We need a radiotherapy linear accelerator for hospital cancer departments: beam head on a gantry that turns round the patient, treatment couch, and both kV and MV imaging. Hospitals want to shape the beam closely and check the patient's position without moving them. Plan on 300 machines a year, at a works cost of about €700,000.

Photon beams only, at more than one energy. The head has 160 leaves, covers at least 35 cm across both ways, and shapes it in steps of 6 mm or less. The source sits 1 m from the isocentre as usual, and the beam centre must stay within 1 mm of that point at every gantry angle. Leave at least 35 cm free between isocentre and head. A full turn may take 70 seconds at most. The imaging must get out of the staff's way during set-up. Patients weigh up to 200 kg. They get on at 75 cm or lower, and the couch top must rise to at least 1.5 m and swing 85° either way. Nothing metal may lie in the treatment beam. If the head or an imaging unit touches the patient, everything stops. Leakage has to meet IEC 60601-2-1.

The building gives us a slab 125 mm below the finished floor, a 3 m ceiling, a locked equipment room behind the machine, chilled water, and 400 V three-phase at 30 kVA. Keep the isocentre at 1.4 m or lower so nobody needs a step, and the whole lot under 10 tonnes. Our works cuts, bends, welds, machines, grinds, brazes, prints, forms plastics, and paints. We have regular suppliers for castings, forgings, mouldings, heavy metals, composites, electronics, drives and vacuum parts.

**Design reasoning**

**What the room and the patient fix**

Heights count from the finished floor. The source is 1,000 mm from the isocentre, so the head has to fit between 1,000 and 350. The hard cases are a beam that stays put while about 6.5 t turns, and a couch that starts low over a shallow pit.

**Getting a long accelerator under a 3 m ceiling**

1. *Sloping guide, bent beam.* The row of cavities is about 2.4 m long. Standing upright on the target it would reach beyond 4.7 m. I lay it in a welded box arm at 22.5° and bend the beam down with three pairs of magnet poles. A side-coupled guide is shorter, but needs off-axis cavities, and upside down it would have at most 400 mm between target and floor. Mine are plain turned copper cups: 59 regular and 6 buncher cells, with 6 of steel 430 to absorb the leftover power.
2. *Isocentre at 1,360.* The arm's roof is about 1,212 above the gantry axis at its crown. With the isocentre at 1,240 it would pass less than 30 above the floor when upside down, and the folded MV panel only 14. That can crush a foot, which needs 120. At 1,360 the arm passes 148 above the floor, its roof's edges not less than 130, and the panel 14 + 120 = 134; the panel's floating lid and the floor's unevenness take some of the rest. The height comes from base beams 300 high on feet of 45, so the wheels' cheeks stay short and stiff. The fascia's opening is as high as the gantry, but the monitors hang at eye level.
3. *Target on its own plate.* Welded sides move. A ground steel shield therefore carries target and magnets on four pillars, whose seats are milled from the same datum as the collimator's pilot.

**Turning 6.5 t about one point**

4. *Drum on four wheels.* One large slewing ring would also work, but costs more and is replaced whole. Two 1,900 mm rims, cut and ground here, run on 250 mm wheels and leave the middle open for the arm. An error on the front tread grows by 2,580/960 = 2.7 at the isocentre, so the treads are ground on the welded drum.
5. *Wheel load.* With about two-thirds of the weight in front: 6,500 × 9.81 × 0.66 / (2 × cos 35°) = 26 kN a wheel. On the 39.4 mm track that gives about 470 MPa of contact pressure. A rim of S355 starts to yield at about 580.
6. *One pair guides.* The front wheels hold their rim with 0.2 play. The rear wheels leave 3 each side, so the rims don't fight.
7. *Drive.* 2.4 N m × 200 × 15 × 0.78 = 5,600 N m, against an estimated 600 N m out of balance. Four 110 mm steel plates, about 1.8 t, balance the head.

**Shaping the field**

8. *Leaves.* Eighty a side over 400 mm gives steps of 4.9 to 5.1 at the isocentre. Each leaf is tungsten alloy, 90 high. It weighs 4 N, and its leadscrew pushes 10 N.
9. *Moving guides.* A leaf travels 70 and its whole bank another 53. With all the travel in the leaf, it would have to be 53 longer to keep the same hold in its grooves, and the head would grow by that on each side.
10. *Diaphragms.* Two blocks, up to 77 thick, close the other direction. Each weighs 46.5 × 9.81 = 456 N; its drive gives 1,000 N with the gantry on its side.
11. *Collimator drive.* One diaphragm drawn across unbalances the head by 46.5 × 9.81 × 0.154 = 70 N m. A leaf bank adds about 45 at right angles: 83 in all, against 130.
12. *Energies.* A five-place carousel carries three filters.

**Imaging that gets out of the way**

13. *Panels.* Each slides out on an aluminium boom for imaging. To stow, it comes back, folds 90° and draws back further, until its face is 825 behind the isocentre. Folding lifts at most 50 kg × 9.81 × 0.2 m = 98 N m; the motor gives 120.
14. *kV tube.* It is used at one position only, so it slides 920 by hand on two 60 mm bars and latches. That saves a drive.

**A couch over a shallow pit**

15. *Scissor lift.* At the lowest height only 423 mm remains between foot and platform, for 1,100 of travel. A telescopic column would need four stages or a deep pit. Two scissor stages with 850 mm links do it.
16. *Lift force.* At the bottom the screw carries 2 × 837/146.5 = 11.4 times the load. Its 72 kN lifts 640 kg, which leaves 440 kg for the moving structure, estimated at 350.
17. *Clear top.* Carbon skins on foam run from end to end, and the extension is held by PEEK screws. Fully in, the steel carriage ends 260 short of the isocentre. With the top 110 below the isocentre, a 400 mm field that lies square to the couch reaches 241 at the carriage's beams.

**How it is made at 300 a year**

- Frames, drum, arm: plate and section, cut and welded; seats milled afterwards. Castings would need patterns and still need machining.
- Wheels: 42CrMo4, turned, treads hardened and ground.
- Cells: turned with spigots, brazed in three furnace loads, then joined by hand.
- Leaf combs: 42CrMo4, broached and induction hardened.
- Large hollow covers: thermoformed ABS with draft, rims routed. Injection tools of that size don't pay.
- Handset and control housings: injection moulded.
- Bought finished: tungsten, lead and carbon pieces, magnetron, modulator, gun, pumps, coils, detectors, X-ray tube, bearings, rails and drives.

**Cables and water**

- A rotary chain at the rear takes power, signals and water to the drum; a smaller one serves the collimator.
- An energy chain follows the kV tube.
- Each emergency-stop channel has its own cable. The touch guards share one monitored loop, and the couch's safety edges have another.

**Order of assembly and service**

1. Set the couch's pit and turntable, then base, wheels and gantry drive.
2. Weld drum and arm; fit ring gear and counterweights before the head, so that the drum can't tip.
3. Slide in the guide, add the microwave parts, hang the collimator, and fit shield, target and magnets.
4. Lower the drum onto its wheels; add cabinets and cable reel.
5. Fit fascia, covers and imaging, then build the couch.

For service, the ion chamber draws out forward between the pillars once the arm's hood is off.

**Check against the brief**

- 160 leaves, 35 cm, 6 mm steps: met, with 40 cm and 5.1 at most. The primary cone rounds off corners beyond 244 from the centre. A 350 square's lie at 247; whether they must be full is a question for the buyer.
- More than one energy: filters provided; beams to be tested.
- Source at 1 m: met.
- Beam within 1 mm: to be tested. Tread errors grow 2.7 times, and gear backlash of 0.6 at a radius of 900 is 0.04°. How far arm, rims and base give as the gantry turns must be calculated first.
- Free space 35 cm: met, 42 at the rear touch bow.
- Full turn: met, 360° at 6°/s takes 60 s. The MV panel's housing reaches 1,194 from the gantry axis, and the monitor covers begin at 1,320, which leaves 126; an arm needs 120. Covers that reached 130 further in would stand 4 inside its path, and be struck.
- Imaging out of the way: met, the panels 825 and the kV tube about 750 behind the isocentre.
- 200 kg: not shown for the lift. 200 + 350 = 550 kg is within its 640, but friction in the links' bushes is still to be added, and the 350 worked out. Sag to be tested; the foot's tail alone may give nearly 4 mm.
- Couch height and swing: met, 650 to 1,750 and 95° either way, when clear of the head, the arm and the MV panel. Unfolded, the panel's face stands 776 above the floor, so it must be stowed before the couch comes down on it: at 796 where only the 20 thick extension lies over it, at 826 under the 50 thick top, and at 871 where the carriage's beams reach over it.
- No metal in the beam: missed in part. Fully in, the steel carriage ends 260 from the isocentre. A large field reaches it when collimator or couch is turned, or when the top stands low or far to one side; the top must then stay further out. The control must bar the beam whenever the set field would meet the couch's metal above its foot (the turntable always lies under a beam from overhead); that rule isn't in the model yet. Which treatments this shuts out has to be worked out, and the buyer asked whether he can take that, and the turntable in the beam.
- Stop on touch: missed in part. Guards cover the head's face, the panels' faces and edges, and the kV tube's underside; a touch on the head's sides, the booms or the tube's other faces isn't sensed. Pressure-sensitive skins in the guards' loop must cover these too, at the cost of some room beside the patient and of wider openings in housings and drum, which now leave the booms only 6 to 8. Where the kV beam leaves the tube, a skin would mark the image, so a cover there must float on switches as the panels' lids do. How thick the skins are, and how far the openings must widen for them, has to be worked out.
- Leakage: to be tested. I estimate a peak of 0.08% in the patient's plane, without scatter; the standard allows 0.2%. Its 0.5% at 1 m from the electrons' path still needs a sum.
- Isocentre and ceiling: met, 1,360 and 2,680.
- Slab: met; the base stands on six levelling feet, and the turntable's top is 5 above the finished floor.
- Under 10 t: met by estimate. The budget was 7.7 t; the pieces add up to about 8.8.
- 30 kVA: met in steady running with the lift at rest. Modulator 26 A, magnets 8, gantry 2, pump 2 and the 24 V supply 3.5 make 41.5 A, or 28.8 kVA. Missed while the gantry speeds up: its 6 A peak makes 45.5 A, or 31.5 kVA, so its drive must be held to 3.8 A with the beam on. The lift must not run with the beam on, and the kV generator takes turns with the modulator.
- Chilled water: used, through a heat exchanger; its size must still be set against the machine's heat.
- Cost: not costed; parts and hours must be priced against the €700,000 before release. Wheels instead of a slewing ring, welded plate, formed covers and the hand-drawn tube serve it.

The model below has neither the touch skins nor the control's rules for the beam yet. Both hold up its release.

design.py (build123d, millimetres) builds the pieces and their assembly, and ends with product, the parts list, where each made piece names the folder of its shop programs. Part 1 of 8:

FILE: design.py
"""Drum-gantry radiotherapy linear accelerator with a 160-leaf head, kV and MV imaging, fascia and couch."""
from collections import namedtuple
from functools import cache
from math import acos, asin, atan2, copysign, cos, degrees, hypot, pi, radians, sin, sqrt, tan

from build123d import *


# Gantry, fascia and couch stand on one sunken slab, at z = 0. The room's finished floor belongs to the building, and is laid round them flush with the turntable.
# Heights count from that finished floor under the isocentre, and those on the gantry from the isocentre.
PIT_Z = -125  # the slab
ROOM = Vector(0, 0, -PIT_Z)
ISO_Z, TARGET_Z, HEAD_FACE_Z = 1360, 1000, 450
HALF_TURN = 182.5

# Formed covers
WALL, DRAFT, SEAM, GAP, RIM_GAP = 3, 1.5, 1, 4, 0.1
SEAT_GAP = 0.03  # a flat seat touches a curved cover at its edge
SKIRT = 20  # a forming tool runs on so far past the cover's rim
COVER_END_Y, TRIM_DEPTH = 1460, 40
GROOVE_W, GROOVE_DEPTH = 3, 1
PILOT_D, BUTTON_D, PORT_D = 16, 22, 24  # panel holes of lamps, push buttons and cables
PANEL_NUT_T = 6
PANEL_NUTS = {"Pilot lamp": ("Lamp nut", PILOT_D), "Pocket lamp": ("Lamp nut", PILOT_D), "Cord grip": ("Grip nut", PILOT_D),
              **dict.fromkeys(("Release button", "Panel button", "Stop button"), ("Button nut", BUTTON_D))}

# Base, drum and gantry drive
RIM_R, RIM_T, RIM_YS = 950, 40, (1600, 2560)
TRACK_R, TRACK_T = 930, 39.4  # the ground edge of the front rim
SHELL_R, SHELL_T = 900, 15
SHELL_WINDOWS, SHELL_WINDOW_ANGLE, SHELL_WINDOW_L = 6, 36, 680
WHEEL_R, WHEEL_FLANGE_R, WHEEL_W, WHEEL_ANGLE = 125, 140, 70, 35
WHEEL_TREADS = {"Guide wheel": TRACK_T + 0.2, "Support wheel": 46}  # the front pair locates the drum, and the rear rim floats
BEARING_BORE, BEARING_D, BEARING_W = 60, 110, 28  # 22212
BEARING_SEAT_D = BEARING_D - 0.05
SPACER_T, CHEEK_T, AXLE_HEAD_T = 7, 25, 12
AXLE_HEAD_D, AXLE_SPOT_FACE, JOURNAL_D, CUP_DEPTH, CUP_GAP = 120, 1, 72, 36, 2
BEAM_X, BEAM_W, BEAM_H, BEAM_WALL, BEAM_YS = 620, 200, 300, 8, (1535, 3330)
BASE_TOP, LEVELLER_YS, LEVELLER_STUD, BOSS_D, BOSS_THREAD_L = 220, (1620, 2580, 3200), (20, 330), 50, 40
GANTRY_MODULE, GANTRY_TEETH, PINION_TEETH, RING_GEAR_T, RING_GEAR_BORE_R = 6, 300, 20, 50, 835
PINION_W, PINION_Y, MOTOR_SHAFT_D, ENCODER_SHAFT_D, ENCODER_ANGLE = 55, 2658, 45, 12, 12
BRACKET_Y, BRACKET_T, BACKLASH = 2700, 20, 0.05
NIP_ANGLE, NIP_XS, NIP_GAP = (50, 75, 6, 125), (275, -95), 4
SHELF_YS, SHELF_T, MAST_Y, MAST_T = (2730, 3320), 12, 3290, 20
REEL_RS, REEL_W, REEL_WALL, REEL_POST_D, REEL_POSTS = (200, 470), 150, 4, 40, [(230, 480), (-230, 480)]
WEIGHT_R, WEIGHT_TOP, WEIGHT_T, WEIGHTS = 830, -330, 110, 4
WEIGHT_END_X = 620  # cut short on the side of the heavy kV tube
WEIGHT_STUDS = [(-480, -450), (480, -450), (-250, -680), (250, -680)]
PEG_D, PEG_PLAY, WEIGHT_PEGS = 48, 2, [(-150, -450), (150, -450)]
LOOM_HOLE, CHEEK_CLAMPS, ANCHOR_D, ANCHOR_YS = (-470, 470), [(-660, 350), (-490, 420), (490, 420), (660, 350)], 22, (-600, -100)
PINION_BORES = {45: 44.92, 14: 14.04, 12: 12.04}  # the large one is shrunk on, the small ones slide on
KEYS = {45: (14, 3.8), 14: (5, 2.3), 12: (4, 1.8)}  # DIN 6885: shaft, and the keyway's width and depth

# Arm and beam line
SLOPE, GUIDE_EXIT = 22.5, (500, 1020)
ARM_X, ARM_SIDE_T, ARM_HALF_DEPTH, ARM_PLATE_T, ARM_INNER = 170, 20, 150, 12, 130
ARM_PLATES_FROM, ARM_LENGTH, ARM_TOP_Z, BULKHEAD_T, TAIL_T = 330, 2390, 1150, 15, 20
NOSE_Z, NOSE_T, NOSE_R, ARM_DUCTS = 800, 25, 315, (266, 186)
ARM_PORT, DUCT_D = (330, 875), 44
ARM_PLAY, CLEAT = 3, (40, 300, 20)  # round the welded arm in the rims' windows, and the bars that bridge it
CELL_D, CELL_REGISTER, IRIS_D, IRIS_T, BRAZE_GAP = 96, (90, 2), 20, 5, 0.05
# Cells from the exit to the gun: count, length, and the bore that sets the 2 pi / 3 mode on 2856 MHz.
# The short ones slow the wave to catch the gun's electrons, and the lossy steel ones take up the power that is left.
CELLS = {"Absorber cell": (6, 35, 81.5), "Guide cell": (59, 35, 81.5), "Long buncher cell": (2, 31, 81.67), "Middle buncher cell": (2, 26, 81.95), "Short buncher cell": (2, 21, 82.37)}
GUIDE_NOSE_L, FURNACE_LOAD, COLLAR_SS = 27, 24, (30, 810, 1620)
JACKET_D, JACKET_WALL, JACKET_SOCKET, GALLERY_WALL, NIPPLE_THREAD = 114.3, 2, 3, 5, (10, 1, 8)
NIPPLE_FLAT, NIPPLE_ANGLES = 1.5, {"Tapped flange": 0, "End flange": 90}  # depth of the face that a nipple seals on
FLANGE_D, FLANGE_T, FLANGE_BOLT_R, END_FLANGE_D = 140, 20, 63, 275
COUPLER_D, COUPLER_L, COUPLER_CAVITY, COUPLER_SLOT, PUMP_PORT_D, REAR_PUMP_X = 140, 76, (30, 46), (30, 14), 8, 230
ROUGHING_PORT_D = 12
FEED_W, FEED_H, FEED_WALL, FEED_CORNER, FEED_XS = 76.1, 38, 2, 3.5, (52, 220)  # WR284: 72.1 x 34.0 inside
WINDOW_L, WINDOW_SOCKET, ISOLATOR_L = 50, 10, 200
CPR_W, CPR_H, CPR_T = 114.3, 76.2, 8  # the CPR284 waveguide flange, and its ten holes
CPR_HOLES = [(x, side * y) for x, y in ((-48.61, 14.68), (-32.54, 29.57), (0, 29.57), (32.54, 29.57), (48.61, 14.68)) for side in (1, -1)]
FOCUS_D, FOCUS_L, JACK_S = 220, 400, 60
SEAL_D, SEAL_DEPTH, GASKET_T = 32, 2.4, 1  # a C-ring of 3, squeezed by a fifth
FLIGHT_D, FLIGHT_WALL, FLIGHT_R, FLIGHT_LEGS = 20, 2, 70, (108, 119)
BEAM_BELLOWS_L, BEAM_BELLOWS_CUFF = 36, 8
SHIELD_TOP, SHIELD_PLATE, SHIELD_GRIND, SHIELD_X, SHIELD_YS, SHIELD_BORE = 985, 100, 0.4, 164, (-196, 208, 254), 100
PILLAR_D, PILLAR_SEAT, PILLAR_PLAY = 30, 3, 0.1
SHIELD_CLAMP_D, SHIELD_CLAMPS = 9, [(x, y) for x in (-145, 145) for y in (-70, 70)]  # holes under the yokes that hold the shield for milling
PILLARS = [(side * x, y) for x, y in ((110, -170), (140, 232)) for side in (1, -1)]
YOKE_X, YOKE_T, YOKE_H, YOKE_SEAT, YOKE_BOLT_YS, YOKE_PIN_YS = 73, 90, 160, (-150, 210), (-30, 110, 190), (-110, 150)
POLE_GAP, POLE_L, POLE_DS, POLE_PIN_R, COIL_L, COIL_DS = 24, 47, (56, 90), 16, 44, (100, 136)
SHOE_W, FRINGE = 48, 10  # the field reaches so far past a shoe's edge
# Shoes from the guide to the target, and the slant of their entry and exit edges: these bring electrons of all energies to one upright spot.
SHOES = {"First shoe": (0, 0), "Second shoe": (40, 12.5), "Main shoe": (-33.5, -35)}
MAIN_POLE_INSET = 12
HOOD_YS, HOOD_TOP, HOOD_ROOM, HOOD_BOLTS = (-155, 204), 1188, (-34, 110), [(45, -133, 120), (30, 184, 180)]  # bolts: x, y and grip
SADDLE_X, SADDLE_Y, LEAD_PLAY = 48, 152, 2
SIDE_LEAD, SIDE_LEAD_Z, SIDE_LEAD_BOLTS = (340, 230, 45), 1010, (200, 160)  # length, height and thickness of the lead on either side of the arm
PRIMARY_D, PRIMARY_PILOT, PRIMARY_FLANGE_D, PRIMARY_FLANGE_T, PRIMARY_THROAT_R, PRIMARY_ANGLE = 96, (106, 12), 136, 6, 5, 13.7
CHAMBER_TRAY, CHAMBER_FIXING_Y = (110, 275, 3), -250  # width, reach and thickness
TARGET_D, TARGET_H, TARGET_WEB, TARGET_SPIGOT, TARGET_DISC = 50, 24, (2, 10), (30, 3), (15, 1)
WATER_D, WATER_WALL, WATER_BEND_R, WATER_AT, WATER_PATH = 8, 1, 20, (-15, 7), [(5, 0, 0), (55, 0, 0), (55, 233, 0)]
FILTER_RIM, FILTER_SCREW_R = (49, 5), 43.5
FILTER_HS = {"Flattening filter": 27, "Low-energy filter": 21, "High-energy filter": 32}
CAROUSEL_R, CAROUSEL_Z, CAROUSEL_T, STATIONS, FILTER_D, CAROUSEL_MOTOR_D = 113, 845, 6, 5, 76, 48

# Collimator
SLEW_RS, SLEW_H, SLEW_BOLT_RS, SLEW_PILOT, SLEW_PLAY = (150, 187, 225), 32, (167, 208), 2.5, 0.16
HEAD_MODULE, HEAD_TEETH, HEAD_GEAR_Z, HEAD_GEAR_T, HEAD_SHAFT_D, HEAD_MOTOR_PILOT = 2, 250, 740, 25, 14, 48
CHAIN_RS = (227, 246)
SEAT_CLAMPS = [(x, y) for x in (-60, 60) for y in (-118, 118)]  # holes that hold nose plate and head gear for milling
DECK_Z, DECK_T, DECK_R, DECK_PORTS = 570, 10, 325, (540, 236)
HEAD_SHIELD_Y = 172
FACE_PLATE_Z, FACE_PLATE_T, FACE_PLATE_R, HEAD_POSTS = 478, 10, 288, (460, 200)
LEAVES, LEAF_SHEET, LEAF_H, LEAF_L, LEAF_TIP_R, LEAF_TONGUE = 80, 2, 90, 155, 170, 3
# The leaves fan out from the target's height, 5 wide at the isocentre. The fan leans, so that no gap between them points at the target.
LEAF_R, LEAF_PITCH, LEAF_LEAN, LEAF_GAP = 349, 0.283, 0.5, 0.09  # to their middle; degrees; degrees; mm
LEAF_OPEN, LEAF_TRAVEL, GUIDE_TRAVEL = 73, 70, 53  # the round tip's shadow: 200 open, 200 and 150 of travel at the isocentre
LEAF_ROWS = {"A": 5, "E": -5, "C": 25, "G": -25, "B": 15, "F": -15, "D": 35, "H": -35}  # the kinds in their order, and the height of the screw
LEAF_NUT_L, LEAF_NUT_H, LEAF_NUT_T, LEAF_PLAY, LEAF_MOTOR_L, LEAF_MOTOR_THREAD = 6, 4, 1.44, 0.1, 45, (5, 0.5)
FINGER_L, FINGER_W, BARB_L, BARB_H = 45, 2.5, 3, 0.5
COMB_L, COMB_ZS, COMB_WS, GUIDE_WALL_Y, GUIDE_WALL_T, MOTOR_PLATE_T = 140, (596, 618, 703, 711), (274, 184), 80, 12, 6
GUIDE_RAIL_Y, GUIDE_BLOCK_XS, GUIDE_NUT = 109, [128, 188], (175, 151)
FENCE_D, RAIL_FENCE_XS, BLOCK_FENCE_XS = 4, (55, 205), (116, 200)
MIRROR_Z, MIRROR_SLOPE, MIRROR_XS, MIRROR_WS, CAMERA_Y = 761, 40, (-56, 41), (116, 84), -24
JAW_W, JAW_L, JAW_T, JAW_THIN, JAW_Z, JAW_OPEN, JAW_TRAVEL = 204, 185, 77, 35, 491, 97, 154  # 200 open to 120 past centre
# The thick spine covers the strip of the beam's cone beside the leaf banks, over the whole travel.
JAW_EDGE, JAW_TIP_R, JAW_SPINE, JAW_CORNER_R = 40, 135, 156, 12
JAW_ANGLE, JAW_HANGER_Y, JAW_BLOCK_PITCH, JAW_NUT = (60, 50, 6, 110), 220, 60, (176, 176)
WEDGE_XS, WEDGE_W, WEDGE_HS, WEDGE_TOP = (-41, 31), 108, (68, 2), 798  # 60 degrees over a field of 300 x 400
WEDGE_TRAVEL, WEDGE_CARRIER_T, WEDGE_LEAD = 74, 10, (115, 80)

# Head and arm covers
HEAD_R, LOBE_R, HEAD_COVER_ZS, LOBE_ZS, HEAD_MOUTH_R = 345, 407.5, (475, 760), (505, 748), 218
HEAD_LIP_Z, TOUCH_POST_D = 466, 14
ACCESSORY_RS, ACCESSORY_T = (170, 212), 20
TOUCH_Z, TOUCH_T, TOUCH_R, TOUCH_EDGE_R, TOUCH_POSTS = 446, 16, 335, 6, (380, 400)
TOUCH_GAP_X, TOUCH_HORN_Y = 272, 135  # the ring is open toward the drum, where the hoop closes it
HOOP_D, HOOP_WALL, HOOP_Z, HOOP_X, HOOP_KNEE_X, HOOP_SWEEP, HOOP_SOCKET = 12, 1, 426, 292, 215, 15, 25
HOOP_BENDS = (24, 40, 600, 40, 24)
ARM_COVER_Z, ARM_COVER_R, ARM_MOUTH_R, ARM_LEAN, ARM_FLARE = 770, 380, 300, 12, 2
ARM_WALL = 5  # hood and tray are too large for the other covers' sheet
ARM_KNEE_Y, ARM_TAIL_Y = 200, 1520  # the underside sweeps down between these
ARM_SEAM_ZS, ARM_TRAY_DRAFT, ARM_TRAY_R, ARM_ROOF_R = (822, 502), 3, 45, 28  # the seam between hood and tray, at knee and tail
ARM_CROWN = (570, 120, 64)  # x, and there the rise of the underside at the tail and the drop of the roof
SCOOP_R, SCOOP_BLEND, SCOOP_PATH = 85, 25, [(320, 10, 1224), (349, 730, 1207), (398, 1520, 1110)]  # a hollow along each edge of the roof
STAY_D, STAYS = 30, {"Nose stay": (-100, 900), "Neck stay": (620, 870), "Root stay": (1230, 820)}
TRAY_STAY_D, TRAY_STAY_AT, TRAY_BOSSES, NOSE_EAR_R = 16, (120, 1080), (530, 370), 18

# Turning cover, ring and lit disc
DRUM_COVER_Y, DRUM_COVER_T, DRUM_COVER_R = 1358, 10, 822
RING_RS, RING_H = (780, 828, 985, 1120), 95
POST_D, COVER_POSTS = 30, [(-550, -220), (-550, 290), (-330, -610), (330, -610), (610, 130), (-230, 230), (230, 230)]
BEZEL_RS, BEZEL_H, BEZEL_SCREW_R, DISC_R, DISC_H, DISC_PORT_D = (360, 435), 22, 395, 387, 45, 56
LAMP_R, LAMP_W, LAMP_BOARDS, LAMP_ANGLE, LAMP_SCREW_ANGLE, LAMP_PLUG_ANGLE = 272, 30, 6, 56, 23, 26

# Imaging panels: r counts outward from the gantry axis, for the kV unit
KV_OFFSET, MV_FURTHER = 100, 64  # detectors at 536 and 600
PANEL_R, PANEL_W, PANEL_L, PANEL_CORNER, PANEL_Y = 520, 670, 780, 60, 830
PANEL_T, PANEL_BACK_T, PANEL_LID_H, BAND_T = 105, 8, 24, 3
PANEL_FLOAT, PANEL_POSTS, PANEL_BUTTON_X = 4, (480, 620), 140
FOREARM_W, FOREARM_H, FOREARM_YS, BOOM_CAP_T = 340, 110, (565, 1090), 5
# The forearm straddles the boom's nose and folds outward on it; the boom then draws the panel back flat against the housing
BOOM_W, BOOM_H, BOOM_WALL, BOOM_CORNER, BOOM_YS = 300, 90, 10, 14, (885, 2335)
FOLD_Y, FOLD, FOLD_ROOM, FOREARM_PORT_Y, FOREARM_PORTS = 835, 90, 50, 730, (0, -130)
KNUCKLE_T, KNUCKLE_L, KNUCKLE_SCREWS = 15, 160, (66, 34, 108)
FOLD_MOTOR_D, FOLD_MOTOR_L, FOLD_PILOT_D, FOLD_FLANGE_D, FOLD_BOLT_RS = 86, 190, 58, 54, (37, 19)
FOLD_PIN_D, FOLD_PIN_HEAD, FOLD_PIN_BOLT_R, FOLD_BUSH_D = 20, (60, 5), 22, 25
REACH, SHIFT = 760, (-115, 115)  # at REACH the detector is centred on its beam
REACH_TRAVEL, REACH_BLOCK_YS = (-200, REACH + SHIFT[1]), [1170, 1410]
CHANNEL_W, CHANNEL_H, CHANNEL_T, CHANNEL_Y = 390, 110, 14, 1125
HOUSING_Y, HOUSING_W, HOUSING_STEP, HOUSING_POSTS, HOUSING_LAMP = 1100, 956, 400, [(730, -320), (730, 320)], (725, 390)
HOUSING_HOLES, HOUSING_SEAM = [(1070, -22), (1070, 22)], ((660, 345), (1048, 345))
POCKET_RS, POCKET_W, POCKET_H, POCKET_LAMP_X, POCKET_LAMP_D = (478, 626), 815, 22, -25, 18

# kV tube
TUBE_YS, TUBE_H, TUBE_BACK_T, TUBE_TRAVEL, TUBE_X = (758, 1190), 303, 15, 920, 1020
BAR_D, BAR_X, BAR_Z, BUSHING_L, COLLAR_L = 60, 795, 215, 209, 19
LATCH_D, LATCH_DEPTH, LATCH_LIFT, BUSHING_R = 8, 6, 7, 45
FLAP_AT, FLAP_W, APERTURE_T = (588, -112), 124, 8
BEAM_COVER_R, FACET_X, FACET_ANGLE = 92, 1040, 22  # the front falls away toward its outer edge
GRIP_AT, GRIP_W, GRIP_H, GRIP_DEPTH, GRIP_LIP, GRIP_T, GRIP_TRIM = 98, 48, 216, 16, 4, 1.5, 20  # the hollow grip, so far down that facet
BOWL = [(-8, 678, 988, 182), (35, 687, 930, 160), (70, 696, 860, 132)]  # round the cassettes: depth, from x, to x and half its height
TUBE_PORT, COOLER_PORTS = (735, 0), (50, 80)
CASSETTE_X, CASSETTE_Y, CASSETTE_W, CASSETTE_H, TUBE_BUTTON = 775, 834, 66, 208, (860, -216)
TRAY_X, TRAY_W, TRAY_L, TRAY_T, TRAY_BARB, TRAY_GROOVE, TRAY_GUIDE_T = 32, 130, 162, 10, 135, 5, 12
GUARD_D, GUARD_R, GUARD_DROP, GUARD_POSTS = 8, 24, 62, [(905, 360), (905, 45)]
GUARD_PATH = [(700, 65, -120), (700, 360, -120), (835, 360, 0), (1120, 360, 0), (1120, 45, 0), (835, 45, 0), (700, 45, -120)]
# The energy chain stands in a loop between the tube and the drum, and opens into an arch as the tube is drawn out.
LOOP_X, LOOP_Y, LOOP_Z, LOOP_LEG, LOOP_BENDS = 1030, 1215, -73, 10, 5  # its pin on the tube, links in a leg, and joints in the bend
LOOP_PITCH, LOOP_W, LOOP_H, LOOP_PLATE, LOOP_BAR, LOOP_PIN_D, LOOP_FLEX = 50, 64, 34, 4, (24, 4), 12, 40
LOOP_FOOT, LOOP_FOOT_W, LOOP_SCREW_X, LOOP_SHELF_T = 35, 104, 42, 10  # its end brackets and their shelves
LOOP_PORT, LOOP_PORT_Z, LOOP_LANES = (56, 28), -190, (-19, -10, 4, 18)  # the way of two hoses and two cables

# Fascia
FASCIA_Y, FASCIA_T, FASCIA_W, FASCIA_H, FASCIA_HOLE_R = 1470, 6, 2050, 2570, 1110
FRAME_W, FRAME_WALL, UPRIGHT_XS = 50, 5, (1230, 2015)
SILL_H, SILL_WALL = FRAME_W - PIT_Z, 3  # the finished floor is laid against the sill
SILL_PORT_XS = (30, 70, -50, -10, -90, -130)  # for the couch's cables
RAIL_ANCHOR_D, RAIL_ANCHOR_XS = 11, (-1850, -1100, 1100, 1850)
FASCIA_PORTS = [(1340, 1190), (1412, 1150), (1490, 1440)]
POD_OUTLINE, POD_H = [(1310, 1236), (1966, 1236), (1966, 1640), (1420, 1640)], 140
POD_BLOCKS = [(1365, 1290), (1450, 1290), (1450, 1580)]
SCREEN, SCREEN_W, SCREEN_H = (1714, 1438), 440, 330
HANDSET_XS, HANDSET_Y, HOOK_Z, CORD_LOWS = (1385, 1439), 1425, 1205, (520, 560)
HANDSET_L, HANDSET_T, HOOK_T, CORD_D = 200, 15, 8, 7

# Couch
TOP_Z, TOP_LOW, TOP_HIGH, TOP_END_Y = 1040, 650, 1750, 820
TOP_W, TOP_L, TOP_T, EXTENSION_L, EXTENSION_T, EXTENSION_LAP = 530, 2000, 50, 415, 20, 90
LAP_SCREWS = [(x, -68) for x in (-205, -165, 165, 205)]
TOP_SCREW_X, TOP_SCREW_YS = 215, (-1540, -1210, -1020, -780, -640, -520)
INDEX_PITCH, INDEX_D, INDEX_X, TOP_CORNER = 140, 10, 245, 15
SIDE_RAIL_YS, SIDE_RAIL_GAP, SIDE_RAIL_DROP, RAIL_SCREW_PITCH, TOP_PLUG_Y = (-1560, -560), 8, 18, 3 * INDEX_PITCH, -525
LATERAL, LENGTHWISE, TURNTABLE = (-250, 250), (-760, 240), 95  # the head end goes from 60 to 1060 past the isocentre
# Turntable and lift
PIT_T, SLEW_DRIVE_H, TABLE_R, TABLE_T = 20, 70, 600, 40
PIT_R, PIT_WALL, FLOOR_RING_RS, FLOOR_RING_T, PIT_PORT_D, PIT_DUCT_W = 605, 6, (603, 660), 3, 60, 70
FOOT_T, FOOT_W, FOOT_YS, FOOT_COVER_W, FOOT_COVER_L, LIFT_NUT_BOSS = 40, 660, (-1890, -280), 580, 398, 28
SOLE_T, FOOT_DUCT = 10, ((-40, 40), (-815, -330))
FOOT_BOLTS = [(side * x, y) for x, y in ((90, -315), (180, -360), (262, -315), (110, -550)) for side in (1, -1)]
FOOT_RIB_X, FOOT_RIB_T, FOOT_RIB = 300, 20, [(-340, 0), (-340, 15), (-600, 170), (-1250, 170), (-1620, 32), (-1820, 32), (-1820, 0)]  # low beside the sliding pins
LINK_L, LINK_W, LINK_T, LINK_X, LINK_TAIL, TIE_D, TIE_WALL = 850, 90, 25, 190, 90, 50, 8
PIVOT_Y, PIVOT_RISE, PIN_D, BUSH_D, BUSH_FLANGE, CROSSBAR_T = -860, 65, 45, 50, 2, 50
PIN_THREAD, LIFT_YOKE_T, LIFT_RAIL_X = 30, 70, 125
PLATFORM_Y, PLATFORM_W, PLATFORM_L, PLATFORM_T = -1285, 700, 1260, 12
CRADLE_Y, CRADLE_W, CRADLE_L, CRADLE_T = -1255, 600, 1330, 20
# The carriage's tail lids the cradle over the whole stroke, so that no edge or end passes the skirt at the foot end
METAL_FREE = 260  # fully in, the carriage ends so far short of the isocentre, outside the largest field
CARRIAGE_YS, CARRIAGE_W, CARRIAGE_T = (CRADLE_Y - CRADLE_L // 2 - LENGTHWISE[1] - 40, -METAL_FREE - LENGTHWISE[1]), 500, 10
LENGTHWISE_BLOCK_YS, LENGTHWISE_NUT = [-1112, -882], (-1070, -115)
SKIRT_CORNER, POD_LEAD_X, POD_LEAD_Y = 30, 172, 630
# Bars that stiffen the couch's three plates: x of the middle, width, height and length
RIBS = {"Platform rib": (320, 40, 40, 1200), "Cradle rib": (276, 40, 35, 1270), "Carriage beam": (237.5, 25, 35, 1680)}
RIB_SCREW_YS = (110, 290, 430, 540, 680, 790)
LATERAL_RAIL_Y, LID_T, LID_LIFT, LID_SLOT_X = 500, 4, 32, 342
EDGE_L, EDGE_H, EDGE_T, EDGE_SETBACK = 1260, 32, 15, 20
POD_ARM_X, POD_ARM_T, CONTROL_Y, CONTROL_Z = 235, 20, -515, 865
CONTROL_W, CONTROL_H, CONTROL_L, CONTROL_DROP, KEYPAD_Z, KEYPAD_TAIL_D = 104, 58, 150, 14, 70, 8
CONTROL_CORNER, CONTROL_BACK_T, CONTROL_BACK_INSET = 14, 12, WALL + 0.5

# Axis board
BOARD_L, BOARD_W, BOARD_T, BOARD_HOLES, BOARD_LIFT = 110, 70, 1.6, (100, 60), 6
SOCKETS = {"supply": (-43, 0), "link": (43, 0), 1: (-30, -27), 2: (0, -27), 3: (30, -27)}

# Profile rails: MGN15, drilled every 40, and HGH25, drilled every 60
Rail = namedtuple("Rail", "w h block_w block_l top holes screw seat pitch axis nut_l end_l motor_d motor_l spindle foot tapped")
MINI = Rail(15, 10, 32, 59, 16, 25, 3, 5, 40, 12, 20, 10, 22, 56, 6, 32, 4)
STRONG_MINI = MINI._replace(axis=14, motor_d=27, motor_l=80, spindle=8, foot=34)  # lifts a diaphragm or a leaf bank with the gantry on its side
HEAVY = Rail(23, 22, 48, 84, 40, 35, 6, 11, 60, 20, 40, 20, 36, 100, 16, 56, 8)

# Screws in metal are fitted with threadlocker; those that clamp plastics are only hand tight.
# Washers: bore, outside, thickness
WASHERS = {"Small washer": (3.2, 7, 0.5), "Thick washer": (6.4, 17, 3), "Cover washer": (6.4, 18, 1.6)}
LUG_T = 1.5
# Grommets: hole and wall
GROMMETS = {"Arm grommet": (50, ARM_SIDE_T), "Deck grommet": (30, DECK_T), "Boom grommet": (PORT_D, BOOM_WALL),
            "Cradle grommet": (PORT_D, CRADLE_T), "Tail grommet": (DUCT_D, TAIL_T)}
# Threads: pitch, clearance hole, cap head, key
METRIC = {3: (0.5, 3.4, 5.5, 2.5), 4: (0.7, 4.5, 7, 3), 5: (0.8, 5.5, 8.5, 4), 6: (1, 6.6, 10, 5), 8: (1.25, 9, 13, 6),
          10: (1.5, 11, 16, 8), 12: (1.75, 13.5, 18, 10), 16: (2, 17.5, 24, 14), 20: (2.5, 22, 30, 17), 30: (2, 33, 45, 22)}


# ---------------------------------------------------------------- modelling helpers

CUT = Mode.SUBTRACT
ON_PLANE = (Align.CENTER, Align.CENTER, Align.MIN)
SIDES = (1, -1)


def polar(r, angle):
    return r * cos(radians(angle)), r * sin(radians(angle))


def circle_of(r, count, start=0):
    return [polar(r, start + 360 * k / count) for k in range(count)]


def corners(w, h, x=0, y=0):
    return [(x + i * w / 2, y + j * h / 2) for i in SIDES for j in SIDES]


def frame(origin, x, z):
    return Location(Plane(origin, x_dir=x, z_dir=z))


def facing(y, x=0, z=0):
    """Upright, with its z toward the viewer."""
    return Pos(x, y, z) * Rot(90, 0, 0)


def backing(y, x=0, z=0):
    """Upright, with its z away from the viewer."""
    return frame((x, y, z), (-1, 0, 0), (0, 1, 0))


def sideways(x, y=0, z=0):
    """Upright, with its z to the right."""
    return frame((x, y, z), (0, 1, 0), (1, 0, 0))


def point(at, *p):
    return (at * Pos(*p)).position


def way(at, *v):
    return point(at, *v) - at.position


def block(xs, ys, zs, r=0, mode=Mode.ADD):
    """A box between limits, with upright edges of radius r."""
    with BuildSketch(Plane.XY.offset(zs[0])) as plan:
        with Locations((sum(xs) / 2, sum(ys) / 2)):
            RectangleRounded(xs[1] - xs[0], ys[1] - ys[0], r) if r else Rectangle(xs[1] - xs[0], ys[1] - ys[0])
    extrude(plan.sketch, zs[1] - zs[0], mode=mode)


def rod(d, start, end, mode=Mode.ADD):
    run = Vector(end) - Vector(start)
    with Locations(Plane(start, z_dir=run)):
        Cylinder(d / 2, run.length, align=ON_PLANE, mode=mode)


def outline(points, mode=Mode.ADD):
    area = sum(a[0] * b[1] - a[1] * b[0] for a, b in zip(points, [*points[1:], points[0]]))
    Polygon(*(points if area > 0 else points[::-1]), align=None, mode=mode)


def turned(profile, mode=Mode.ADD):
    """Revolves a list of (radius, z) about z."""
    with BuildSketch(Plane.XZ) as half:
        outline(profile)
    revolve(half.sketch, Axis.Z, mode=mode)


def ring(inner_r, outer_r, z0, z1, mode=Mode.ADD):
    turned([(inner_r, z0), (outer_r, z0), (outer_r, z1), (inner_r, z1)], mode)


def round_holes(d, points):
    with Locations(*points):
        Circle(d / 2, mode=CUT)


def window(xs, ys, r, mode=CUT):
    with Locations((sum(xs) / 2, sum(ys) / 2)):
        RectangleRounded(xs[1] - xs[0], ys[1] - ys[0], r, mode=mode) if r else Rectangle(xs[1] - xs[0], ys[1] - ys[0], mode=mode)


def gear_outline(module, teeth):
    """Involute teeth of 20 degrees with the hob's root fillets, the first on +x."""
    pitch_r, angle, fine = module * teeth / 2, radians(20), teeth < 100
    hob_r, hob_depth, hob_land = 0.2 * module, 1.05 * module, (0.19 + BACKLASH / 2) * module

    def flank_point(r):
        roll = acos(pitch_r * cos(angle) / r)
        return r, degrees((pi / 2 - BACKLASH) / teeth + tan(angle) - angle - tan(roll) + roll)

    def root_point(slant):
        rolled, (down, aside) = hob_depth * tan(radians(slant)), polar(hob_r, slant)
        x, y = rolled + aside, pitch_r - hob_depth - down
        return hypot(x, y), degrees(pi / teeth - atan2(x, y) + (rolled - hob_land) / pitch_r)

    root = [(pitch_r - 1.25 * module, 180 / teeth), *map(root_point, (25, 50, 62, 70) if fine else (35, 70))]
    half_tooth = [*root, flank_point(pitch_r), flank_point(pitch_r + module)]
    edges = []
    for k in range(teeth):
        sides = [[polar(r, 360 * k / teeth + side * a) for r, a in half_tooth] for side in SIDES]
        for spots in sides:
            edges += [Edge.make_three_point_arc(*spots[n:n + 3]) for n in range(0, len(root) - 1, 2)]
            edges.append(Edge.make_three_point_arc(*spots[-3:]) if fine else Edge.make_line(spots[-3], spots[-1]))
        edges.append(Edge.make_line(sides[0][-1], sides[1][-1]))
    return Face(Wire(edges))


def drafted(plan, height, inset, lean=DRAFT):
    """The drafted body of a formed cover; an inset of WALL gives its inside."""
    grown = SKIRT * tan(radians(lean)) - inset
    with BuildPart() as p:
        with BuildSketch(Plane.XY.offset(-SKIRT)):
            add(plan)
            offset(amount=grown)
        extrude(amount=height + SKIRT - inset)
        draft(p.faces().filter_by(Plane.XY, reverse=True), Plane.XY.offset(-SKIRT), lean)
    return p.part


def mound(plan, height, edge_r, inset, lean=DRAFT):
    """The same with a round edge."""
    with BuildPart() as p:
        add(drafted(plan, height, inset, lean))
        fillet(p.faces().sort_by(Axis.Z)[-1].edges(), edge_r - inset)
    return p.part


def hollow(body, rim=RIM_GAP):
    """The wall between a cover's outside and inside, above its rim."""
    add(body(0))
    add(body(WALL), mode=CUT)
    split(bisect_by=Plane.XY.offset(rim))


# ---------------------------------------------------------------- where the copies stand, and what screws them together

AT, BODIES, ROWS, JOINS, PLAIN_HOLES = {}, {"base": []}, [], [], []
Row = namedtuple("Row", "head d length through into places grip sink copies aside washers")
Bore = namedtuple("Bore", "at d depth tap tap_depth countersink counterbore fine_pitch reamed", defaults=[0] * 6)


def place(piece, body, *places):
    """Sets copies of a piece on a body, and gives their names."""
    known = AT.setdefault(piece, [])
    names = [f"{piece}-{len(known) + k + 1}" for k in range(len(places))]
    known.extend(places)
    BODIES.setdefault(body, []).extend(names)
    return names


def at(copy):
    piece, number = copy.rsplit("-", 1)
    return AT[piece][int(number) - 1]


def every(*pieces):
    return [f"{piece}-{k + 1}" for piece in pieces for k in range(len(AT[piece]))]


def body_of(copy):
    return next(body for body, members in BODIES.items() if copy in members)


def join(kind, first, second):
    JOINS.extend([a, b, kind] for a in first for b in second)


def screws(head, d, length, through, into, face, points, grip, sink=0, aside=None, washer=None):
    """A row of screws at points on the tapped face, whose z points to the heads; grip is what they clamp, sink a counterbore's depth."""
    places = [face * Pos(x, y) for x, y in points]
    piece = f"{head} screw M{d}x{length}" if head in ("Cap", "Button", "Countersunk", "Set") else head
    washers = place(washer, body_of(into), *(spot * Pos(0, 0, grip) for spot in places)) if washer else []
    grip += WASHERS[washer][2] if washer else 0
    names = place(piece, body_of(into), *(spot * Pos(0, 0, grip) for spot in places))
    ROWS.append(Row(head, d, length, through, into, places, grip, sink, names, aside, washers))
    return names


def spaced_screws(head, d, length, through, into, face, points, spacer, lift, thickness):
    """The same, each through a spacer."""
    spacers = place(spacer, body_of(into), *(face * Pos(x, y) for x, y in points))
    for name, spot in zip(spacers, points):
        screws(head, d, length, [through, name], into, face, [spot], lift + thickness)
    return spacers


def hole(copy, spot, d, depth, **more):
    """A hole that takes no screw; it runs down the -z of its spot."""
    PLAIN_HOLES.append((copy, Bore(spot, d, depth, **more)))


def dowels(d, length, through, into, face, points, grip):
    """Parallel pins that are driven in flush, through reamed holes in all the pieces."""
    for copy in through:
        for x, y in points:
            hole(copy, face * Pos(x, y, grip), d, grip, reamed=True)
    return pins(d, length, into, face, points, grip)


def pins(d, length, into, face, points, proud, located=None):
    """Parallel pins that stand proud of a face: in blind holes of the piece that they locate, or as a fence."""
    names = place(f"Dowel {d}x{length}", body_of(into), *(face * Pos(x, y, proud - length) for x, y in points))
    join("press", names, [into])
    for spot in (face * Pos(x, y) for x, y in points):
        hole(into, spot, d, length - proud + 1, reamed=True)
        if located:
            hole(located, spot * OVER, d, proud + 1, reamed=True)
    return names


def grommet(piece, host, *spots):
    join("snap", place(piece, body_of(host), *spots), [host])


def earth_stud(host, face):
    screws("Cap", 6, 10, place("Earth lug", body_of(host), face), host, face, [(0, 0)], LUG_T)


def panel_device(piece, panel, spot, wall=WALL):
    """A lamp, button or cord grip that a ring nut clamps in a cover's wall."""
    device, = place(piece, body_of(panel), spot)
    NUTS[device], = place(PANEL_NUTS[piece][0], body_of(panel), spot * Pos(0, 0, -wall) * OVER)


def axis_board(host, face):
    board, = place("Axis board", body_of(host), face * Pos(0, 0, BOARD_LIFT))
    BOARD_SPACERS[board] = spaced_screws("Cap", 3, 16, board, host, face, corners(*BOARD_HOLES), "Board spacer", BOARD_LIFT, BOARD_T)


Stage = namedtuple("Stage", "size face rail_l travel rails drive")
STAGES, BOARD_SPACERS, NUTS = {}, {}, {}
OVER = Rot(180, 0, 0)


def stage(name, size, face, bed, carriers, carrier_t, rail_ys, block_xs, travel, nut=None, head="Cap"):
    """Profile rails along x on the bed's face, their blocks under the carriers, and a screw drive whose nut stands at nut."""
    fixed, moving, d = body_of(bed), body_of(carriers[0]), size.screw
    top, middle = face * Pos(0, 0, size.top), (min(block_xs) + max(block_xs) + sum(travel)) / 2
    rail_l = round(max(block_xs) - min(block_xs) + travel[1] - travel[0] + size.block_l + 10)
    length = min(n for n in (8, 10, 12, 14, 16, 20, 25, 30, 60) if n >= carrier_t + d)
    washer = None if length - carrier_t < size.tapped else "Thick washer" if size is HEAVY else "Small washer"  # keeps the screw off the floor of the block's hole
    gaps = (rail_l - 4 * d) // size.pitch
    spots = sorted({(side * (gaps / 2 - k) * size.pitch, 0) for k in range(0, gaps // 2 + 1, 2 if size is HEAVY else 1) for side in SIDES})
    span = max(block_xs) - min(block_xs)
    clear = size.block_l + 2 * d + span * (span < 2 * size.block_l)
    rails, drive = [], []
    for y, carrier in zip(rail_ys, carriers * 2):
        rail, = place(f"{name} rail", fixed, face * Pos(middle, y))
        blocks = place(f"{name} block", moving, *(face * Pos(x, y) for x in block_xs))
        covered = [spot for spot in spots if any(abs(middle + spot[0] - x) < size.block_l / 2 + d for x in block_xs)]
        slid = {copy: list(way(face, copysign(clear, sum(travel)), 0, 0)) for copy in blocks}  # the blocks slide off the screws under them
        for some, aside in (([spot for spot in spots if spot not in covered], None), (covered, slid)):
            if some:
                screws("Cap", d, 20 if size is HEAVY else 12, [rail], bed, at(rail), some, size.seat, size.h - size.seat, aside)
        for copy, x in zip(blocks, block_xs):
            screws(head, d, length, [carrier], copy, top, corners(size.holes, size.holes, x, y), carrier_t, washer=washer)
        rails.append([rail, *blocks])
    if nut:
        drive = place(f"{name} drive", fixed, face * Pos(*nut)) + place(f"{name} nut", moving, face * Pos(*nut))
        feet = corners(travel[1] - travel[0] + size.nut_l + size.end_l, size.foot, sum(travel) / 2)
        screws("Cap", d, 16 if size is HEAVY else 10, drive[:1], bed, at(drive[0]), feet, d)
        spots = [(side * 2 * d, 0 if size is HEAVY else -20) for side in SIDES]
        screws(head, d, length, carriers[:1], drive[1], top * Pos(*nut), spots, carrier_t)
    STAGES.setdefault(name, []).append(Stage(size, face, rail_l, travel, rails, drive))


def cabinet(piece, host, face, d=8):
    """A bought box, screwed on by its two ears."""
    w, h, _ = CABINETS[piece]
    copy, = place(piece, body_of(host), face)
    screws("Cap", d, {4: 12, 6: 14, 8: 20}[d], [copy], host, face, corners(w + EAR, h - 30), EAR_T)


# Bought boxes: width, height and depth
EAR, EAR_T = 22, 4
CABINETS = {"Power unit": (420, 500, 240), "Water unit": (420, 500, 260), "Modulator": (360, 560, 380), "Pulse transformer": (380, 210, 350),
            "Control rack": (520, 190, 380), "kV generator": (300, 240, 300), "Leaf controller": (160, 46, 120)}

G = Pos(0, 0, ISO_Z)

# Base and wheels
WHEEL_X, WHEEL_DROP = polar(RIM_R + WHEEL_R, 90 - WHEEL_ANGLE)
WHEEL_Z, FORK = ISO_Z - WHEEL_DROP, WHEEL_W / 2 + SPACER_T
AXLE_SEAT = FORK + CHEEK_T - AXLE_SPOT_FACE
for beam in place("Base beam", "base", *(Pos(side * BEAM_X, sum(BEAM_YS) / 2, BASE_TOP - BEAM_H / 2) for side in SIDES)):
    for y in LEVELLER_YS:  # the feet level the gantry's axis, and the anchors draw the beams down on them
        boss, = place("Foot boss", "base", Pos(at(beam).position.X, y, BASE_TOP - BEAM_H))
        join("weld", [boss], [beam])  # to both walls
        screws("Levelling foot", *LEVELLER_STUD, [], boss, at(boss) * OVER, [(0, 0)], 0)
        place("Lock nut", "base", at(boss) * Pos(0, 0, BEAM_H))
WHEELS = {}
for end, rim_y, kind in zip(("front", "rear"), RIM_YS, WHEEL_TREADS):
    mid_y = rim_y + RIM_T / 2
    cheeks = place("Wheel cheek", "base", facing(mid_y - FORK), facing(mid_y + FORK + CHEEK_T))
    for hand, side in zip(("right", "left"), SIDES):
        name, hub = f"{end} {hand} wheel", facing(mid_y, side * WHEEL_X, WHEEL_Z)
        seats = [hub * Pos(0, 0, z) for z in (SPACER_T, -WHEEL_W / 2)]
        wheel = place(kind, name, hub)
        outer, inner = place("Wheel bearing outer", name, *seats), place("Wheel bearing inner", "base", *seats)
        spacers = place("Wheel spacer", "base", *(hub * Pos(0, 0, z) for z in (-SPACER_T, 0)))
        axle = place("Wheel axle", "base", hub * Pos(0, 0, AXLE_SEAT))
        screws("Cap", 10, 35, axle, cheeks[0], at(axle[0]), circle_of(48, 3, 90), AXLE_HEAD_T)
        # The cup clamps the inner rings against the axle's shoulder. It slides in the rear cheek, so the welded gap between the cheeks doesn't count.
        cup = place("Axle cup", "base", hub * Pos(0, 0, -WHEEL_W / 2) * OVER)
        screws("Cap", 16, 40, cup, axle[0], at(cup[0]) * Pos(0, 0, CUP_DEPTH - CUP_GAP), [(0, 0)], CUP_GAP + AXLE_HEAD_T)
        join("press", outer, wheel)
        WHEELS[name] = (wheel, outer, inner, spacers, axle, cup)
join("weld", every("Wheel cheek"), every("Base beam"))

# Gantry drive and services
MESH = GANTRY_MODULE * (GANTRY_TEETH + PINION_TEETH) / 2
HALF_TOOTH = Rot(0, 0, 180 / PINION_TEETH)
MOTOR_SEAT, ENCODER_SEAT = (G * facing(BRACKET_Y) * Rot(0, 0, angle) * Pos(0, -MESH) for angle in (0, ENCODER_ANGLE))
place("Drive bracket", "base", facing(BRACKET_Y))
place("Gantry gearmotor", "base", MOTOR_SEAT)
place("Gantry motor shaft", "gantry pinion", MOTOR_SEAT * HALF_TOOTH)
place("Gantry pinion", "gantry pinion", MOTOR_SEAT * Pos(0, 0, BRACKET_Y - PINION_Y) * HALF_TOOTH)
place("Gantry encoder", "base", ENCODER_SEAT)
place("Gantry encoder shaft", "encoder pinion", ENCODER_SEAT * HALF_TOOTH)
place("Encoder pinion", "encoder pinion", ENCODER_SEAT * Pos(0, 0, BRACKET_Y - PINION_Y) * HALF_TOOTH)
screws("Cap", 12, 35, ["Gantry gearmotor-1"], "Drive bracket-1", MOTOR_SEAT * OVER, corners(160, 160), 15)
screws("Cap", 6, 16, ["Gantry encoder-1"], "Drive bracket-1", ENCODER_SEAT * OVER, corners(76, 76), 6)
# Angles close both in-running nips. Drum, wheels and gears stand behind the fascia in a locked equipment room, which belongs to the building.
for side, x in zip(SIDES, NIP_XS):
    z = ISO_Z - sqrt((GANTRY_MODULE * (GANTRY_TEETH / 2 + 1) + NIP_GAP) ** 2 - x ** 2) - NIP_ANGLE[3] / 2
    guard = place("Nip guard", "base", frame((x, BRACKET_Y - BRACKET_T, z), (side, 0, 0), (0, 0, -side)))
    screws("Cap", 8, 20, guard, "Drive bracket-1", at(guard[0]) * Rot(-90, 0, 0), [(30, 25), (30, -25)], NIP_ANGLE[2])
place("Service shelf", "base", Pos(0, sum(SHELF_YS) / 2, BASE_TOP))
place("Cable mast", "base", facing(MAST_Y + MAST_T, 0, BASE_TOP + SHELF_T))
cabinet("Power unit", "Service shelf-1", at("Service shelf-1") * Pos(-360, 0, SHELF_T), 6)
cabinet("Water unit", "Service shelf-1", at("Service shelf-1") * Pos(360, 0, SHELF_T), 6)
join("weld", ["Drive bracket-1", "Service shelf-1"], every("Base beam"))
join("weld", ["Cable mast-1"], ["Service shelf-1"])
place("Cable reel trough", "base", G * facing(MAST_Y))
screws("Cap", 10, 35, ["Cable mast-1"], "Cable reel trough-1", G * backing(MAST_Y), corners(120, 120), MAST_T)
earth_stud("Service shelf-1", Pos(0, 3240, BASE_TOP + SHELF_T) * Rot(0, 0, 180))
join("press", ["Gantry pinion-1"], ["Gantry motor shaft-1"])
join("glue", ["Encoder pinion-1"], ["Gantry encoder shaft-1"])  # key and retaining compound: the encoder bears no press

# Drum and arm. In GUIDE, z runs down the guide toward the gun and y points down.
GUIDE = G * Pos(0, *GUIDE_EXIT) * Rot(-90 - SLOPE, 0, 0)
DRUM_FRONT, DRUM_BACK = G * facing(RIM_YS[0]), G * backing(RIM_YS[1] + RIM_T)
NOSE_TOP, TAIL_S, ARM_OUT = NOSE_Z + NOSE_T, ARM_LENGTH + TAIL_T, ARM_X + ARM_SIDE_T


def beside_guide(s, up):
    """y and z of a point s down the guide and so far above it."""
    spot = point(GUIDE, 0, -up, s)
    return spot.Y, spot.Z - ISO_Z


def guide_height(y):
    return GUIDE_EXIT[1] - (y - GUIDE_EXIT[0]) * tan(radians(SLOPE))


def flank_x(y, z):
    return (ARM_COVER_R - (z - ARM_COVER_Z) * tan(radians(ARM_LEAN)) + y * sin(radians(ARM_FLARE))) / cos(radians(ARM_FLARE))


def arm_flank(y, z, side=1):
    """A spot on the arm cover's flat flank, with z outward."""
    x, along = polar(cos(radians(ARM_LEAN)), -ARM_FLARE)
    out = Vector(side * x, along, sin(radians(ARM_LEAN)))
    return frame((side * flank_x(y, z), y, z), Vector(side, 0, 0) - out * x, out)


def arm_profile(x, root_rise, roof_drop, inset):
    """The arm cover seen from the side, at x."""
    under = ARM_COVER_Z + inset
    roof = [(y, z - roof_drop - inset) for y, z in ((ARM_TAIL_Y, 1105), (400, 1210), (-480, 1180))]
    with BuildSketch(Plane.YZ.offset(x)) as profile:
        with BuildLine():
            Polyline(roof[2], (roof[2][0], under), (ARM_KNEE_Y, under))
            sweep_down = TangentArc((ARM_KNEE_Y, under), (ARM_TAIL_Y, 354 + root_rise + 1.2 * inset), tangent=(1, 0))
            Line(sweep_down @ 1, roof[0])
            ThreePointArc(*roof)
        make_face()
    return profile.sketch


@cache
def arm_side_view(inset):
    x, rise, drop = ARM_CROWN
    with BuildPart() as p:
        loft([arm_profile(k * x, abs(k) * rise, abs(k) * drop, inset) for k in (-1, 0, 1)])
    return p.part


def tray_floor(x, y):
    """A spot on the inside of the arm's tray, with z outward and x the way it leans from the arm's lower plate."""
    spot, out = min(arm_side_view(ARM_WALL + SEAT_GAP).find_intersection_points(Axis((x, y, 0), (0, 0, 1))), key=lambda hit: hit[0].Z)
    plate = way(GUIDE, 0, 1, 0)
    return frame(spot, plate - out * out.dot(plate), out)


place("Front rim", "gantry", DRUM_FRONT * Pos(0, 0, -RIM_T))
place("Rear rim", "gantry", G * facing(RIM_YS[1] + RIM_T))
place("Drum shell", "gantry", G * facing(RIM_YS[1]))
place("Arm side", "gantry", G * sideways(ARM_X), G * sideways(-ARM_OUT))
place("Arm plate", "gantry", *(GUIDE * frame((0, y, (ARM_PLATES_FROM + ARM_LENGTH) / 2), (1, 0, 0), (0, 1, 0)) for y in (-ARM_INNER - ARM_PLATE_T, ARM_INNER)))
place("Bulkhead", "gantry", *(GUIDE * Pos(0, 0, s - BULKHEAD_T / 2) for s in (50, *COLLAR_SS[1:])))
place("Nose plate", "gantry", G * Pos(0, 0, NOSE_Z))
place("Tail plate", "gantry", GUIDE * Pos(0, 0, ARM_LENGTH))
for piece, spot in STAYS.items():
    for side, plate in zip(SIDES, every("Arm side")):
        join("weld", place(piece, "gantry", G * arm_flank(*spot, side) * Pos(0, 0, -ARM_WALL)), [plate])
join("weld", place("Tray stay", "gantry", *(G * tray_floor(side * TRAY_STAY_AT[0], TRAY_STAY_AT[1]) for side in SIDES)), ["Arm plate-2"])
join("weld", place("Tray boss", "gantry", *(G * Pos(x, y, ARM_COVER_Z + ARM_WALL) * OVER for x, y in corners(*TRAY_BOSSES))), ["Nose plate-1"])
join("weld", every("Arm plate", "Bulkhead", "Nose plate", "Tail plate"), every("Arm side"))
for rim, outer_face, y in (("Front rim-1", facing, RIM_YS[0]), ("Rear rim-1", backing, RIM_YS[1] + RIM_T)):
    for side, plate in zip(SIDES, every("Arm side")):  # laid on the rim and pushed up to the arm, once that is set true
        join("weld", place("Arm cleat", "gantry", G * outer_face(y, side * (ARM_OUT + CLEAT[0] / 2), guide_height(y))), [rim, plate])
join("weld", ["Drum shell-1"], ["Front rim-1", "Rear rim-1"])
place("Ring gear", "gantry", DRUM_BACK)
screws("Cap", 12, 70, ["Ring gear-1"], "Rear rim-1", DRUM_BACK, circle_of(862, 12, 15), RING_GEAR_T)
dowels(12, 70, ["Ring gear-1"], "Rear rim-1", DRUM_BACK, circle_of(862, 2), RING_GEAR_T)  # clocked true to the ground treads
for peg in place("Weight peg", "gantry", *(DRUM_BACK * Pos(x, y, -RIM_T) for x, y in WEIGHT_PEGS)):  # the crane hangs the weights on these, one by one
    join("weld", [peg], ["Rear rim-1"])
weights = place("Counterweight", "gantry", *(DRUM_BACK * Pos(0, 0, k * WEIGHT_T) for k in range(WEIGHTS)))
screws("Weight bolt", 20, WEIGHTS * WEIGHT_T + RIM_T, weights, "Rear rim-1", DRUM_BACK, WEIGHT_STUDS, WEIGHTS * WEIGHT_T)

hole(weights[0], DRUM_BACK * backing(WEIGHT_TOP, 0, WEIGHT_T / 2), 17.5, 45, tap=20, tap_depth=35)  # for a lifting eye
place("Cable reel tray", "gantry", at("Cable reel trough-1"))
REEL_POST_L = MAST_Y - REEL_W - RIM_YS[1] - RIM_T
for post in place("Reel post", "gantry", *(DRUM_BACK * Pos(*spot) for spot in REEL_POSTS)):
    screws("Cap", 12, 25, ["Cable reel tray-1"], post, at(post) * Pos(0, 0, REEL_POST_L), [(0, 0)], REEL_WALL)
    join("weld", [post], ["Rear rim-1"])
earth_stud("Rear rim-1", DRUM_BACK * Pos(250, 310) * Rot(0, 0, 90))
grommet("Arm grommet", "Arm side-1", G * sideways(ARM_OUT, *ARM_PORT))
grommet("Tail grommet", "Tail plate-1", *(GUIDE * Pos(x, y, TAIL_S) for x, y in corners(*ARM_DUCTS)))
cabinet("Modulator", "Rear rim-1", DRUM_BACK * Pos(560, -30))
cabinet("Pulse transformer", "Rear rim-1", DRUM_BACK * Pos(-530, -212))
cabinet("Control rack", "Rear rim-1", DRUM_BACK * Pos(0, -222))
cabinet("kV generator", "Rear rim-1", DRUM_BACK * Pos(-460, 420))

# Accelerating guide and microwave parts
COUPLER_S = TAIL_S + FLANGE_T
TAIL, FEED = GUIDE * Pos(0, 0, TAIL_S), GUIDE * sideways(0, 0, COUPLER_S + COUPLER_L / 2)
chain, cell_s = place("Guide nose", "gantry", GUIDE), GUIDE_NOSE_L
for piece, (count, length, _) in CELLS.items():  # one unbroken row of cavities, from the coupler to the nose
    chain += place(piece, "gantry", *(GUIDE * Pos(0, 0, cell_s + k * length) for k in range(count)))
    cell_s += count * length
chain += place("Input coupler", "gantry", GUIDE * Pos(0, 0, COUPLER_S))
GUIDE_SECTIONS = [chain[k:k + FURNACE_LOAD] for k in (0, FURNACE_LOAD)] + [chain[2 * FURNACE_LOAD:]]  # three furnace loads, then tuned and joined by hand
JOINS += [[a, b, "braze"] for section in GUIDE_SECTIONS for a, b in zip(section, section[1:])]
JOINS += [[a[-1], b[0], "solder"] for a, b in zip(GUIDE_SECTIONS, GUIDE_SECTIONS[1:])]  # all soldering on the beam line is silver brazing by hand
JACKET_L = TAIL_S - FLANGE_T + 2 * JACKET_SOCKET
place("Water jacket", "gantry", GUIDE * Pos(0, 0, FLANGE_T - JACKET_SOCKET))
join("solder", place("Tapped flange", "gantry", GUIDE), chain[:1])
join("solder", place("End flange", "gantry", GUIDE * Pos(0, 0, COUPLER_S) * OVER), chain[-1:])
for (piece, angle), d in zip(NIPPLE_ANGLES.items(), (FLANGE_D, END_FLANGE_D)):
    nipple, = place("Hose nipple", "gantry", at(f"{piece}-1") * Rot(0, 0, angle) * sideways(d / 2 - NIPPLE_FLAT, 0, FLANGE_T / 2 + 1))
    size, pitch, length = NIPPLE_THREAD
    hole(f"{piece}-1", at(nipple), size - pitch, (d - JACKET_D) / 2 + 4 - NIPPLE_FLAT, tap=size, tap_depth=length + 2, fine_pitch=pitch)
place("Flange seal", "gantry", GUIDE)
screws("Cap", 6, 35, place("Exit flange", "gantry", GUIDE * Pos(0, 0, -FLANGE_T)), "Tapped flange-1", GUIDE * OVER, circle_of(FLANGE_BOLT_R, 8, 22.5), FLANGE_T)
for k, collar in enumerate(place("Guide flange", "gantry", *(GUIDE * Pos(0, 0, s) for s in COLLAR_SS))):
    coil, = place("Focus coil" if k else "Steering coil", "gantry", at(collar))
    for angle in (0, 120, 240):
        screws("Set", 8, 20, [], coil, at(coil) * Rot(0, 0, angle) * sideways(FLANGE_D / 2 + 20, 0, FLANGE_T / 2), [(0, 0)], 0)
    if k:  # four jacks hold each focus coil, and set the guide on the beam's line; it slides on their tips as it warms
        for angle, plate, length in ((0, "Arm side-1", 80), (90, "Arm plate-2", 30), (180, "Arm side-2", 80), (270, "Arm plate-1", 30)):
            screws("Set", 10, length, [coil], plate, at(coil) * Rot(0, 0, angle) * sideways(FOCUS_D / 2 + length + 2, 0, JACK_S), [(0, 0)], -2)
join("weld", every("Tapped flange", "Guide flange", "End flange"), ["Water jacket-1"])
screws("Cap", 8, 40, ["End flange-1"], "Tail plate-1", TAIL, circle_of(127, 4, 45), FLANGE_T)
place("Electron gun", "gantry", GUIDE * Pos(0, 0, COUPLER_S + COUPLER_L))
place("Flange seal", "gantry", at("Electron gun-1") * Pos(0, 0, -SEAL_DEPTH))
screws("Cap", 5, 30, ["Electron gun-1"], "Input coupler-1", at("Electron gun-1"), circle_of(50, 8, 22.5), 12)  # 2 N m only: brazing anneals the copper
place("Feed waveguide", "gantry", FEED * Pos(0, 0, FEED_XS[0]))
place("Feed window", "gantry", FEED * Pos(0, 0, FEED_XS[1]) * OVER)  # the vacuum ends at its ceramic; the flanges beyond hold only insulating gas
join("solder", ["Feed waveguide-1"], ["Input coupler-1", "Feed window-1"])
gaskets = place("Feed gasket", "gantry", *(FEED * Pos(0, 0, FEED_XS[1] + k * (GASKET_T + ISOLATOR_L)) for k in range(2)))
place("Isolator", "gantry", TAIL * Pos(FEED_XS[1] + GASKET_T, 0))
place("Magnetron", "gantry", at("Isolator-1") * Pos(ISOLATOR_L + GASKET_T, 0))
place("Rear ion pump", "gantry", TAIL * Pos(-REAR_PUMP_X, 0))
screws("Cap", 6, 20, ["Feed window-1", gaskets[0]], "Isolator-1", at(gaskets[0]) * Pos(0, 0, GASKET_T) * OVER, CPR_HOLES, CPR_T + GASKET_T)
screws("Cap", 6, 20, ["Magnetron-1", gaskets[1]], "Isolator-1", at(gaskets[1]), CPR_HOLES, CPR_T + GASKET_T)
FLANGE_SCREWS = [copy for row in ROWS[-2:] for copy in row.copies]
# A turbo pump draws the guide down through the valve, at the works and after a gun change; then it is shut, and the ion pumps take over.
place("Roughing valve", "gantry", at("Input coupler-1") * backing(COUPLER_D / 2, 0, COUPLER_L / 2))
